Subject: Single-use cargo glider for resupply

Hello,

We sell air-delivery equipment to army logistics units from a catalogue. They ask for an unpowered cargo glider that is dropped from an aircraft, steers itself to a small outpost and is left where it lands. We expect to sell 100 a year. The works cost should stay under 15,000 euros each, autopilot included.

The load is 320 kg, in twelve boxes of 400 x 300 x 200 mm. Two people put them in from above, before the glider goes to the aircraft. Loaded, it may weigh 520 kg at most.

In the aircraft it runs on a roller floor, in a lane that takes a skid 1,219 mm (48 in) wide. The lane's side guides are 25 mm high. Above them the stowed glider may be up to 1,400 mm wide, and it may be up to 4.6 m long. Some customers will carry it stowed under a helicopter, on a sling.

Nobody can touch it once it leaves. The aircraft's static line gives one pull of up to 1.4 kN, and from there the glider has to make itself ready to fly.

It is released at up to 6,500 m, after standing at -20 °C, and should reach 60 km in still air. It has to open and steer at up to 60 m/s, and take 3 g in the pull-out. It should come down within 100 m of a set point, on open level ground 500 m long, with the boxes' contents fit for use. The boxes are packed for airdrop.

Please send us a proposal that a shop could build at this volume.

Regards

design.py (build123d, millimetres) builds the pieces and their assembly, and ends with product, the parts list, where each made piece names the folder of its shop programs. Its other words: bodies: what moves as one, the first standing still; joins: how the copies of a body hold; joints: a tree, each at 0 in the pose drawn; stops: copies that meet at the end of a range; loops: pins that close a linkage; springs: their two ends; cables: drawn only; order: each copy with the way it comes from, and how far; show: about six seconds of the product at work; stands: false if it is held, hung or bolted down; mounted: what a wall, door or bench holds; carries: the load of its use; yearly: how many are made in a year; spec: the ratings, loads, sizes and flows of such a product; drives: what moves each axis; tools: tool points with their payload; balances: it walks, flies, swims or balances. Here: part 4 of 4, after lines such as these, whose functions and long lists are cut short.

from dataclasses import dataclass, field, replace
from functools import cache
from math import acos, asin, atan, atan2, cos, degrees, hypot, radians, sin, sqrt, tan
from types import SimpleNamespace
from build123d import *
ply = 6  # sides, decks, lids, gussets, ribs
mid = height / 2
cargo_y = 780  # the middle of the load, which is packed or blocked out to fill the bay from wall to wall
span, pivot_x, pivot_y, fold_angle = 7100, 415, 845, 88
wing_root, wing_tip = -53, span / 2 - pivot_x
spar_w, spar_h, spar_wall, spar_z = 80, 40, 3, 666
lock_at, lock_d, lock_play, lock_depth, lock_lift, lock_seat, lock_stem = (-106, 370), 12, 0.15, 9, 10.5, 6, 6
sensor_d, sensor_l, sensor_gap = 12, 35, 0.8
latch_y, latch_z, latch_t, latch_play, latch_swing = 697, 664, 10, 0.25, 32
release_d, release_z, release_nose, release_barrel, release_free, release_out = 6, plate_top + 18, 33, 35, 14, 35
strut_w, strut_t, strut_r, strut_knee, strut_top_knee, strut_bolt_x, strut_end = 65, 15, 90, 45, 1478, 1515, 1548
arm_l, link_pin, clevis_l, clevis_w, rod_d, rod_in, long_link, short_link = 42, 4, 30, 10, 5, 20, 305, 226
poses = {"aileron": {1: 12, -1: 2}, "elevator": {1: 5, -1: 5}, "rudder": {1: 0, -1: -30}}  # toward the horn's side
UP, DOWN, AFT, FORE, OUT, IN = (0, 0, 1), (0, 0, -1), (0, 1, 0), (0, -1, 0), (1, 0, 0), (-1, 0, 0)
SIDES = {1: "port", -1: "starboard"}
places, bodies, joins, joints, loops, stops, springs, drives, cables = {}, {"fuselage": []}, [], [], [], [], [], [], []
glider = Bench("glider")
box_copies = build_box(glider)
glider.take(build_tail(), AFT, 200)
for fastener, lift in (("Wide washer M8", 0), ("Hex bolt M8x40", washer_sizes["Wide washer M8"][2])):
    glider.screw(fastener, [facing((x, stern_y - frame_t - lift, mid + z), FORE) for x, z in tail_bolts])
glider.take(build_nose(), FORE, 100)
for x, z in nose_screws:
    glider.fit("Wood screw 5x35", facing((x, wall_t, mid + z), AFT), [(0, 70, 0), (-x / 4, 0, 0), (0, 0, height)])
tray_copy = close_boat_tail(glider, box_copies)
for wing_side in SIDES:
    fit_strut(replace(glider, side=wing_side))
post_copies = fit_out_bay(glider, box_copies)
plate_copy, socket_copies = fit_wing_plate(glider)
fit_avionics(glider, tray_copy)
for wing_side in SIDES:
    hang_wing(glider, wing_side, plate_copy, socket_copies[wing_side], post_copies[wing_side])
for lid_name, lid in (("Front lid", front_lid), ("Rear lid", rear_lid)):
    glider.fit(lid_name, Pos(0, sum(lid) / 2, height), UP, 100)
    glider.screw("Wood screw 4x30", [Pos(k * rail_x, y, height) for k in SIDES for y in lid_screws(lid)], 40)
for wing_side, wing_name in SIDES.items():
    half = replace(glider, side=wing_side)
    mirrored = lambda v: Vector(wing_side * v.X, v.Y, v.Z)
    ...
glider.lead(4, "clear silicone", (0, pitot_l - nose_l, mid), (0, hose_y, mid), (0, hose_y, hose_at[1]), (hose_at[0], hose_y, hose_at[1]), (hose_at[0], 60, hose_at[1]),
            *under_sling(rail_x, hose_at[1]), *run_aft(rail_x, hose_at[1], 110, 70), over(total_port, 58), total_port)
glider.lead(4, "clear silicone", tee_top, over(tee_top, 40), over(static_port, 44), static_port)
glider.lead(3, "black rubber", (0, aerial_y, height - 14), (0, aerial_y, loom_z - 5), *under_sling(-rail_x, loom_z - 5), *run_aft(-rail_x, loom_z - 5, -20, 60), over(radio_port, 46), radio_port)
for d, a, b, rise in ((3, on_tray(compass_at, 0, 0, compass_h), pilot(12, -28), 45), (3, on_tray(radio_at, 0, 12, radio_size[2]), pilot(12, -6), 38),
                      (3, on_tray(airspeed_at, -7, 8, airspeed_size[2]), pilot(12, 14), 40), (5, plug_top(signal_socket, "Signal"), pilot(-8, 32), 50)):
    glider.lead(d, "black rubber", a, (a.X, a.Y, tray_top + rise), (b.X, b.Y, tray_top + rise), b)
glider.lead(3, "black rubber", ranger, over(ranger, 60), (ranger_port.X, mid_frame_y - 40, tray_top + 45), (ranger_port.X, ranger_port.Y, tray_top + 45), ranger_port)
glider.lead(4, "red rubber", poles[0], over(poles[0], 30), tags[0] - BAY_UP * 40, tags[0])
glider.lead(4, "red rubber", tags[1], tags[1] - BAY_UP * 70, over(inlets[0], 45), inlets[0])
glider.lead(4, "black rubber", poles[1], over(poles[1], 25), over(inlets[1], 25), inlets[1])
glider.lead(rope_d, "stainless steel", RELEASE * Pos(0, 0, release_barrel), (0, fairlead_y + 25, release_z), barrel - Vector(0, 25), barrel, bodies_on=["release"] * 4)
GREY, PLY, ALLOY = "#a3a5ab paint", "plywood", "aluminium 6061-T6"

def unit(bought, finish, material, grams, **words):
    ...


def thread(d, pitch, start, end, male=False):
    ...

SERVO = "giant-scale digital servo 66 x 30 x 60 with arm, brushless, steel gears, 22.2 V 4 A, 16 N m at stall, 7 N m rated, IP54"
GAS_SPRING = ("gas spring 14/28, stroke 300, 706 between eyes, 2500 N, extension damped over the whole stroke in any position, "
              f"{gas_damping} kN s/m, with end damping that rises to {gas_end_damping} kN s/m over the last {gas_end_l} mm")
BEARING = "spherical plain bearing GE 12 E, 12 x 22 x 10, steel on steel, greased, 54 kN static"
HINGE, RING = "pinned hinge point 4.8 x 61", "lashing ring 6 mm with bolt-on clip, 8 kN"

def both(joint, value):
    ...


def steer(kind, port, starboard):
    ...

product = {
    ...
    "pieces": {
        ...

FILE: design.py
        **{name: {"bought": standard, "finish": "zinc steel"} for name, standard in {
            "Button bolt M4x20": "ISO7380 M4x20", "Button bolt M4x25": "ISO7380 M4x25", "Button bolt M6x16": "ISO7380 M6x16", "Button bolt M6x20": "ISO7380 M6x20",
            "Button bolt M6x25": "ISO7380 M6x25", "Button bolt M6x35": "ISO7380 M6x35", "Button bolt M6x55": "ISO7380 M6x55", "Button bolt M6x65": "ISO7380 M6x65",
            "Button bolt M8x50": "ISO7380 M8x50", "Cap screw M6x45": "ISO4762 M6x45", "Cap screw M8x20": "ISO4762 M8x20", "Countersunk bolt M8x55": "ISO10642 M8x55",
            "Countersunk screw M6x16": "ISO10642 M6x16", "Countersunk screw M6x25": "ISO10642 M6x25", "Countersunk screw M8x20": "ISO10642 M8x20", "Countersunk screw M8x30": "ISO10642 M8x30",
            "Dowel 8x30": "ISO2338 8x30", "Dowel 10x35": "ISO2338 10x35", "Dowel 12x100": "ISO2338 12x100", "Hex bolt M8x40": "ISO4017 M8x40", "Hex bolt M8x120": "ISO4017 M8x120",
            "Lock nut M4": "ISO10511 M4", "Lock nut M6": "ISO7040 M6", "Lock nut M8": "ISO7040 M8", "Lock nut M12": "ISO7040 M12", "Pan screw 2.9x13": "TAPPING 2.9x13",
            "Pan screw 2.9x16": "TAPPING 2.9x16", "Pan screw 2.9x9.5": "TAPPING 2.9x9.5", "Pan screw 4.2x13": "TAPPING 4.2x13", "Pan screw 5.5x32": "TAPPING 5.5x32",
            "Thin nut M5": "ISO4035 M5", "Thin nut M6": "ISO4035 M6", "Thin nut M8": "ISO4035 M8", "Thin nut M10x0.75": "ISO4035 M10x0.75", "Thin nut M12x0.75": "ISO4035 M12x0.75",
            "Thin nut M12x1": "ISO4035 M12x1", "Washer M4": "ISO7089 M4", "Washer M6": "ISO7089 M6", "Washer M12": "ISO7089 M12",
            "Wood screw 4x30": "WOOD 4x30", "Wood screw 5x25": "WOOD 5x25", "Wood screw 5x35": "WOOD 5x35",
        }.items()},
        "Strut bolt": unit("hexagon bolt ISO 4014 M12x55, 8.8", "zinc steel", "steel", 65, threads=[thread(12, 1.75, (0, 0, -25), (0, 0, -55), True)]),
        **{f"Wide washer M{d}": unit(f"large washer ISO 7093 M{d}", "zinc steel", "steel", grams) for d, grams in ((4, 0.8), (6, 2.8), (8, 6.2), (12, 22))},
        "Thrust washer": unit("steel-PTFE thrust washer 10 x 20 x 1.5", "steel", "steel", 2.7),
        "Anchor pin": unit("clevis pin with head ISO 2341 10 x 30", "zinc steel", "steel", 26),
        "Rivet nut": unit("blind rivet nut M6, reduced head, grip 2 to 4", "zinc steel", "steel", 3, threads=[thread(6, 1, (0, 0, -6), (0, 0, -14))]),
        "Release pin": unit("swaged stud terminal for 3 mm wire rope, plain 6 mm stud, greased, 5 kN", "stainless steel", "stainless steel", 18),
        "Rope eye": unit("swaged eye terminal for 3 mm wire rope, 5 kN", "stainless steel", "stainless steel", 12),
        "Tee nut": unit("tee nut DIN 1624 M8", "zinc steel", "steel", 7, threads=[thread(8, 1.25, (0, 0, 1.5), (0, 0, -11))]),
        "Grommet": unit("rubber grommet 6 x 12 x 6", "black rubber", "rubber", 1),
        "Eye nut": unit("eye nut DIN 582 M6", "zinc steel", "steel", 23, threads=[thread(6, 1, (0, 0, 0), (0, 0, 8.5))]),
        "Clevis": unit("clevis M5, 4 mm pin, long fork", "zinc steel", "steel", 18, threads=[thread(rod_d, 0.8, (clevis_l, 0, 0), (rod_in - 2, 0, 0))]),
        "Pivot bush": unit("flanged wrapped-bronze bush 25 x 28 x 15, greased", "bronze", "phosphor bronze", 21),
        "Strut bearing ring": unit(BEARING, "steel", "steel", 9),
        "Strut bearing ball": unit(BEARING, "steel", "steel", 8),
        "Strut spacer": unit("rod-end spacer 12 x 16 x 3.5", "steel", "steel", 2.4),
        "Gas spring tube": unit(GAS_SPRING, "black paint", "steel", 640),
        "Gas spring rod": unit(GAS_SPRING, "chrome", "steel", 470),
        "Sling ring": unit("swivel lifting ring with bolt M12, 10 kN", "zinc steel", "steel", 240, threads=[thread(12, 1.75, (0, 0, -5), (0, 0, -32), True)]),
        "Lashing ring": unit(RING, "zinc steel", "steel", 32),
        "Ring clip": unit(RING, "zinc steel", "steel", 25),
        "Hinge fork": unit(HINGE, "stainless steel", "stainless steel", 4),
        "Hinge tongue": unit(HINGE, "stainless steel", "stainless steel", 4),
        "Servo": unit(SERVO, "black plastic", "aluminium", 260),
        "Servo arm": unit(SERVO, "aluminium", "aluminium", 15),
        "Cargo strap": unit("cam-buckle cargo strap 25 mm, 5 kN", "#4b4a2c fabric", "fabric", 130),
        "Battery strap": unit("hook-and-loop strap 20 x 250", "black fabric", "fabric", 4),
        "Crush block": unit("paper honeycomb pad 460 x 330 x 121", "#b08d57 card", "card", 640),
        "Front floor pad": unit("paper honeycomb pad 640 x 804 x 35", "#b08d57 card", "card", 630),
        "Rear floor pad": unit("paper honeycomb pad 640 x 674 x 35", "#b08d57 card", "card", 530),
        "Upper floor pad": unit("paper honeycomb pad 640 x 1540 x 35", "#b08d57 card", "card", 1210),
        "Aerial": unit("UHF blade aerial", GREY, "plastic", 85),
        "Battery": unit("lithium battery pack 6S 22.2 V 2200 mAh, 40 A, cold-rated, hard case with XT60 socket, protection and thermistor", "#27408b plastic", "plastic", 360),
        "Autopilot": unit("autopilot with gyros, accelerometers and barometer, 5 V 1.2 W", "black plastic", "plastic", 40),
        "Satellite receiver": unit("satellite receiver with compass, 5 V 0.3 W", "black plastic", "plastic", 32),
        "Radio": unit("command radio receiver, 5 V 0.3 W", "dark grey plastic", "plastic", 17),
        "Airspeed sensor": unit("air data sensor, differential and static pressure, 5 V", "dark grey plastic", "plastic", 8),
        "Static port": unit("flush static port with barb for 4 mm hose", "aluminium", "aluminium", 2),
        "Hose tee": unit("push-in tee for 4 mm hose", "white plastic", "plastic", 2),
        "Range finder": unit("laser range finder, 100 m, 5 V 0.6 W", "black plastic", "plastic", 25),
        "Master switch": unit("sealed toggle switch 30 A", "black plastic", "plastic", 30, threads=[thread(12, 0.75, (0, 0, 0), (0, 0, 13), True)]),
        "Proximity switch": unit("inductive proximity switch M12x1, flush, 4 mm, PNP, 10 to 30 V", "stainless steel", "stainless steel", 20, threads=[thread(sensor_d, 1, (0, 0, 0), (0, 0, 2 - sensor_l), True)]),
        "Servo plug": unit("servo's own latching plug, 3 poles, 5 A", "black plastic", "PA6", 1),
        "Wing socket": unit("M8 panel socket, 3 poles, 4 A, IP67", "nickel", "brass", 9, threads=[thread(10, 0.75, (0, 0, -ply), (0, 0, 8), True), thread(8, 1, (0, 0, 8), (0, 0, 0))]),
        "Wing plug": unit("M8 cable plug, 3 poles, 4 A, IP67", "black plastic", "plastic", 7, threads=[thread(8, 1, (0, 0, 9), (0, 0, 0), True)]),
        "Board spacer": unit("nylon spacer 3.2 x 6 x 6", "white plastic", "PA6", 0.2),
        "Lead socket": unit("JST VH header, 3 poles, 10 A", "white plastic", "PA6", 1),
        "Lead plug": unit("JST VH plug, 3 poles, 10 A", "white plastic", "PA6", 1.5),
        "Power socket": unit("XT60 board connector, 30 A", "yellow plastic", "PA6", 3),
        "Power plug": unit("XT60 cable connector, 30 A", "yellow plastic", "PA6", 4),
        "Signal socket": unit("JST XH header, 12 poles", "white plastic", "PA6", 1.5),
        "Signal plug": unit("JST XH plug, 12 poles", "white plastic", "PA6", 2),
    },
    "bodies": bodies, "joins": joins, "joints": joints, "loops": loops, "stops": stops, "springs": springs, "drives": drives, "cables": cables,
    "order": glider.steps,
    "tools": [{"on": box_copies.floor, "at": glider.point((0, cargo_y, mid)), "payload_kg": 320}],
    "carries": [{"on": [box_copies.floor], "newtons": 3140}],
    "balances": True, "stands": False, "mounted": box_copies.slings,
    "show": [
        {"move": {"release": release_free, **both("lock", lock_lift)}, "seconds": 0.2},
        {"move": {"latch": latch_swing}, "seconds": 0.2},
        {"move": both("fold", fold_angle), "seconds": 1.1},
        {"move": {"latch": 0, **both("lock", lock_depth)}, "seconds": 0.2},
        {"move": {"release": 0}, "seconds": 0.3},
        {"move": {"release": release_out}, "seconds": 0.2},
        {"move": {"latch": latch_swing}, "seconds": 0.1},
        {"move": both("fold", 0), "seconds": 1.4},
        {"move": {"latch": 0, **both("lock", 0)}, "seconds": 0.2},
        {"move": {**steer("aileron", -20, 20), **steer("rudder", -25, 25), **steer("elevator", 0, 0)}, "seconds": 0.7},
        {"move": {**steer("aileron", 20, -20), **steer("rudder", 25, -25), **steer("elevator", 20, 20)}, "seconds": 0.9},
        {"move": {**steer("aileron", 0, 0), **steer("rudder", 0, 0), **steer("elevator", -25, -25)}, "seconds": 0.8},
        {"move": {"release": 0, **{f"{name} {kind}": 0 for name in SIDES.values() for kind in poses}}, "seconds": 0.5},
    ],
    # Mass: an estimate, 450 kg loaded less 320 kg of payload.
    # Loads: a wing's 6800 N of lift at 3 g, spread evenly; its share inboard of the strut, and that of the overhang.
    "spec": {"size": [span, None, None], "grams": 130000, "volts": 22.2,
             "loads": [{"on": "Main spar-1", "newtons": round(6800 * (b - a) / (wing_tip - wing_root)), "way": UP, "at": glider.point((pivot_x + (a + b) / 2, pivot_y, spar_z))}
                       for a, b in ((wing_root, strut_bolt_x), (strut_bolt_x, wing_tip))]},
}
